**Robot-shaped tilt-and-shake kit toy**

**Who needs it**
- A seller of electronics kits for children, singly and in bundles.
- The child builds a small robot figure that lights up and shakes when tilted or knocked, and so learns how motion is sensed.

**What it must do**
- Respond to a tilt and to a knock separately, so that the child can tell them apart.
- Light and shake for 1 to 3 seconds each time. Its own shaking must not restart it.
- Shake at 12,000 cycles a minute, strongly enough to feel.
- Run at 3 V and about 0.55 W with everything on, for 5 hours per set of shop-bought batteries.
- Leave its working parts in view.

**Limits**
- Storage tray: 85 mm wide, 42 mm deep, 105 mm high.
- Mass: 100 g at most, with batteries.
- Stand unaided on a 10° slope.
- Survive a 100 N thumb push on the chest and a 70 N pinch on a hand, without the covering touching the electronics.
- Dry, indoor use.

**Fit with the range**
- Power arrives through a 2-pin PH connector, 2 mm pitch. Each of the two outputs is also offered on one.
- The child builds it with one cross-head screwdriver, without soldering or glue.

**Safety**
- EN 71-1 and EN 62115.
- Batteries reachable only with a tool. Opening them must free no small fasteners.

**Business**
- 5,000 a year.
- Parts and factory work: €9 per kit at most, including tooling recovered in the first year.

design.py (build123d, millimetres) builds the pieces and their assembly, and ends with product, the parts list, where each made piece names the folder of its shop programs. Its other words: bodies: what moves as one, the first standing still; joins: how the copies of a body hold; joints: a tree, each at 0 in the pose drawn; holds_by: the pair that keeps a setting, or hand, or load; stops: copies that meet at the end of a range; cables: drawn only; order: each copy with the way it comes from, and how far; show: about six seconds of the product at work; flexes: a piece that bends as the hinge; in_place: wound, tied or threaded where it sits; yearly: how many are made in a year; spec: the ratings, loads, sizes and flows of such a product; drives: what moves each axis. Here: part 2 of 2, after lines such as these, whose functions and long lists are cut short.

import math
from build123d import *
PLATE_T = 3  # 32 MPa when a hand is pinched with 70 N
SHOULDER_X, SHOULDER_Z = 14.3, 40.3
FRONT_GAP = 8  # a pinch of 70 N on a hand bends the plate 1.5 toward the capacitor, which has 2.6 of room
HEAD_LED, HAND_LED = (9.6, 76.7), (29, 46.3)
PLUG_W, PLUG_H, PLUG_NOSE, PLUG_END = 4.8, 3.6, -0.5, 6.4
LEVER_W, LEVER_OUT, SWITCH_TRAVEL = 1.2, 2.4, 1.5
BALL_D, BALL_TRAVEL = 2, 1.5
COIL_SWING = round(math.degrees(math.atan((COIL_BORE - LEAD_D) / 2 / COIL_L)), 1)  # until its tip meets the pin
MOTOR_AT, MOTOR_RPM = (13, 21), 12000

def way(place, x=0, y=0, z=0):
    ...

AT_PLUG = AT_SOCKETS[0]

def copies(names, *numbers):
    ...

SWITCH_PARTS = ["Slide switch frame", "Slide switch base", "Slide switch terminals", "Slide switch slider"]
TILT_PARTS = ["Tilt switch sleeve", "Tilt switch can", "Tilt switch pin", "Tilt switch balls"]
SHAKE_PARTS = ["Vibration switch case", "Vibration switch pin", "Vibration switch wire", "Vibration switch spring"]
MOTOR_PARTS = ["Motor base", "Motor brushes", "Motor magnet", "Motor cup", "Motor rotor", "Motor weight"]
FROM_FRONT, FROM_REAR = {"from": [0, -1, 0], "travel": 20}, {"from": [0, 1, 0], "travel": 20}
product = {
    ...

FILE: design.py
    "order": [
        {"put": ["Board-1"]},
        *[{"put": copies(["Socket housing", "Socket contacts"], n), **FROM_FRONT} for n in (1, 2, 3)],
        {"put": copies(SWITCH_PARTS, 1), **FROM_FRONT},
        {"put": copies(TILT_PARTS, 1), **FROM_FRONT},
        {"put": copies(SHAKE_PARTS, 1), **FROM_FRONT},
        {"put": copies(["Motor pad"], 1, 2), **FROM_REAR},
        *[{"put": copies(MOTOR_PARTS, n), **FROM_REAR} for n in (1, 2)],
        {"put": ["Carrier-1"], **FROM_REAR},
        *[step for n in (1, 2) for step in ({"put": [f"Shoulder screw-{n}"], **FROM_REAR}, {"put": [f"Nut-{n}"], **FROM_FRONT})],
        {"group": "post", "steps": [  # the forehead's rear standoff comes tied to the battery leads
            {"put": ["Rear standoff-1"]},
            {"put": ["Cable tie-1"], "in_place": "tied"},
        ]},
        *[step for n in (1, 2, 3) for step in ({"put": ["@post" if n == 1 else f"Rear standoff-{n}"], **FROM_REAR}, {"put": [f"Front standoff-{n}"], **FROM_FRONT})],
        {"put": copies(["Battery holder tray", "Battery holder contacts"], 1), **FROM_REAR},
        {"put": ["Fuse-1"], **FROM_REAR},  # it comes on the holder's lead
        {"put": copies(["Holder screw"], 1, 2), **FROM_REAR},
        {"put": copies(["Plug housing", "Plug contacts"], 1), "path": [way(AT_PLUG, y=PLUG_END - PLUG_NOSE - 1), way(AT_PLUG, z=20)]},
        {"group": "face", "steps": [
            {"put": ["Case plate-1"]},
            {"put": copies(["Guard ring"], 1, 2, 3), **FROM_FRONT},
        ]},
        {"put": ["@face"], **FROM_FRONT},
        {"put": copies(["Screw"], 1, 2, 3), **FROM_FRONT},
        {"put": copies(["Cell"], 1, 2), **FROM_REAR},
        {"group": "lid", "steps": [
            {"put": ["Case plate-2"]},
            {"put": copies(["Guard ring"], 4, 5, 6), **FROM_REAR},
            {"put": ["Lid pad-1"], **FROM_FRONT},
            {"put": copies(["Screw"], 4, 5, 6), **FROM_REAR},
            {"put": copies(["Retaining washer"], 1, 2, 3), **FROM_FRONT},
        ]},
        {"put": ["@lid"], **FROM_REAR},  # its three screws are driven in turn
    ],
    "show": [
        {"move": {"power": SWITCH_TRAVEL}, "seconds": 0.8},
        {"move": {"tilt": BALL_TRAVEL}, "seconds": 0.5},
        {"light": True, "move": {"left motor": 1440}, "seconds": 1.2, "steady": True},
        {"move": {"knock": COIL_SWING, "left motor": 1800}, "seconds": 0.3, "steady": True},
        {"move": {"knock": -COIL_SWING, "left motor": 2160, "right motor": 360}, "seconds": 0.3, "steady": True},
        {"move": {"knock": 0, "right motor": 720}, "seconds": 0.3, "steady": True},
        {"move": {"right motor": 2160}, "seconds": 1.2, "steady": True},
        {"light": False, "seconds": 0.7},
        {"move": {"power": 0}, "seconds": 0.7},
    ],
    "spec": {
        "size": [76, 40, 89], "grams": 91, "volts": 3, "watts": 0.55, "run_hours": 5, "use": "toy", "rpm": MOTOR_RPM,
        "loads": [  # a thumb on the chest, and a pinch on a hand
            {"on": "Case plate-1", "newtons": 100, "way": [0, 1, 0], "at": [0, -FRONT_GAP - PLATE_T, SHOULDER_Z]},
            {"on": "Case plate-1", "newtons": 70, "way": [0, 1, 0], "at": [HAND_LED[0], -FRONT_GAP - PLATE_T, HAND_LED[1]]},
        ],
    },
}
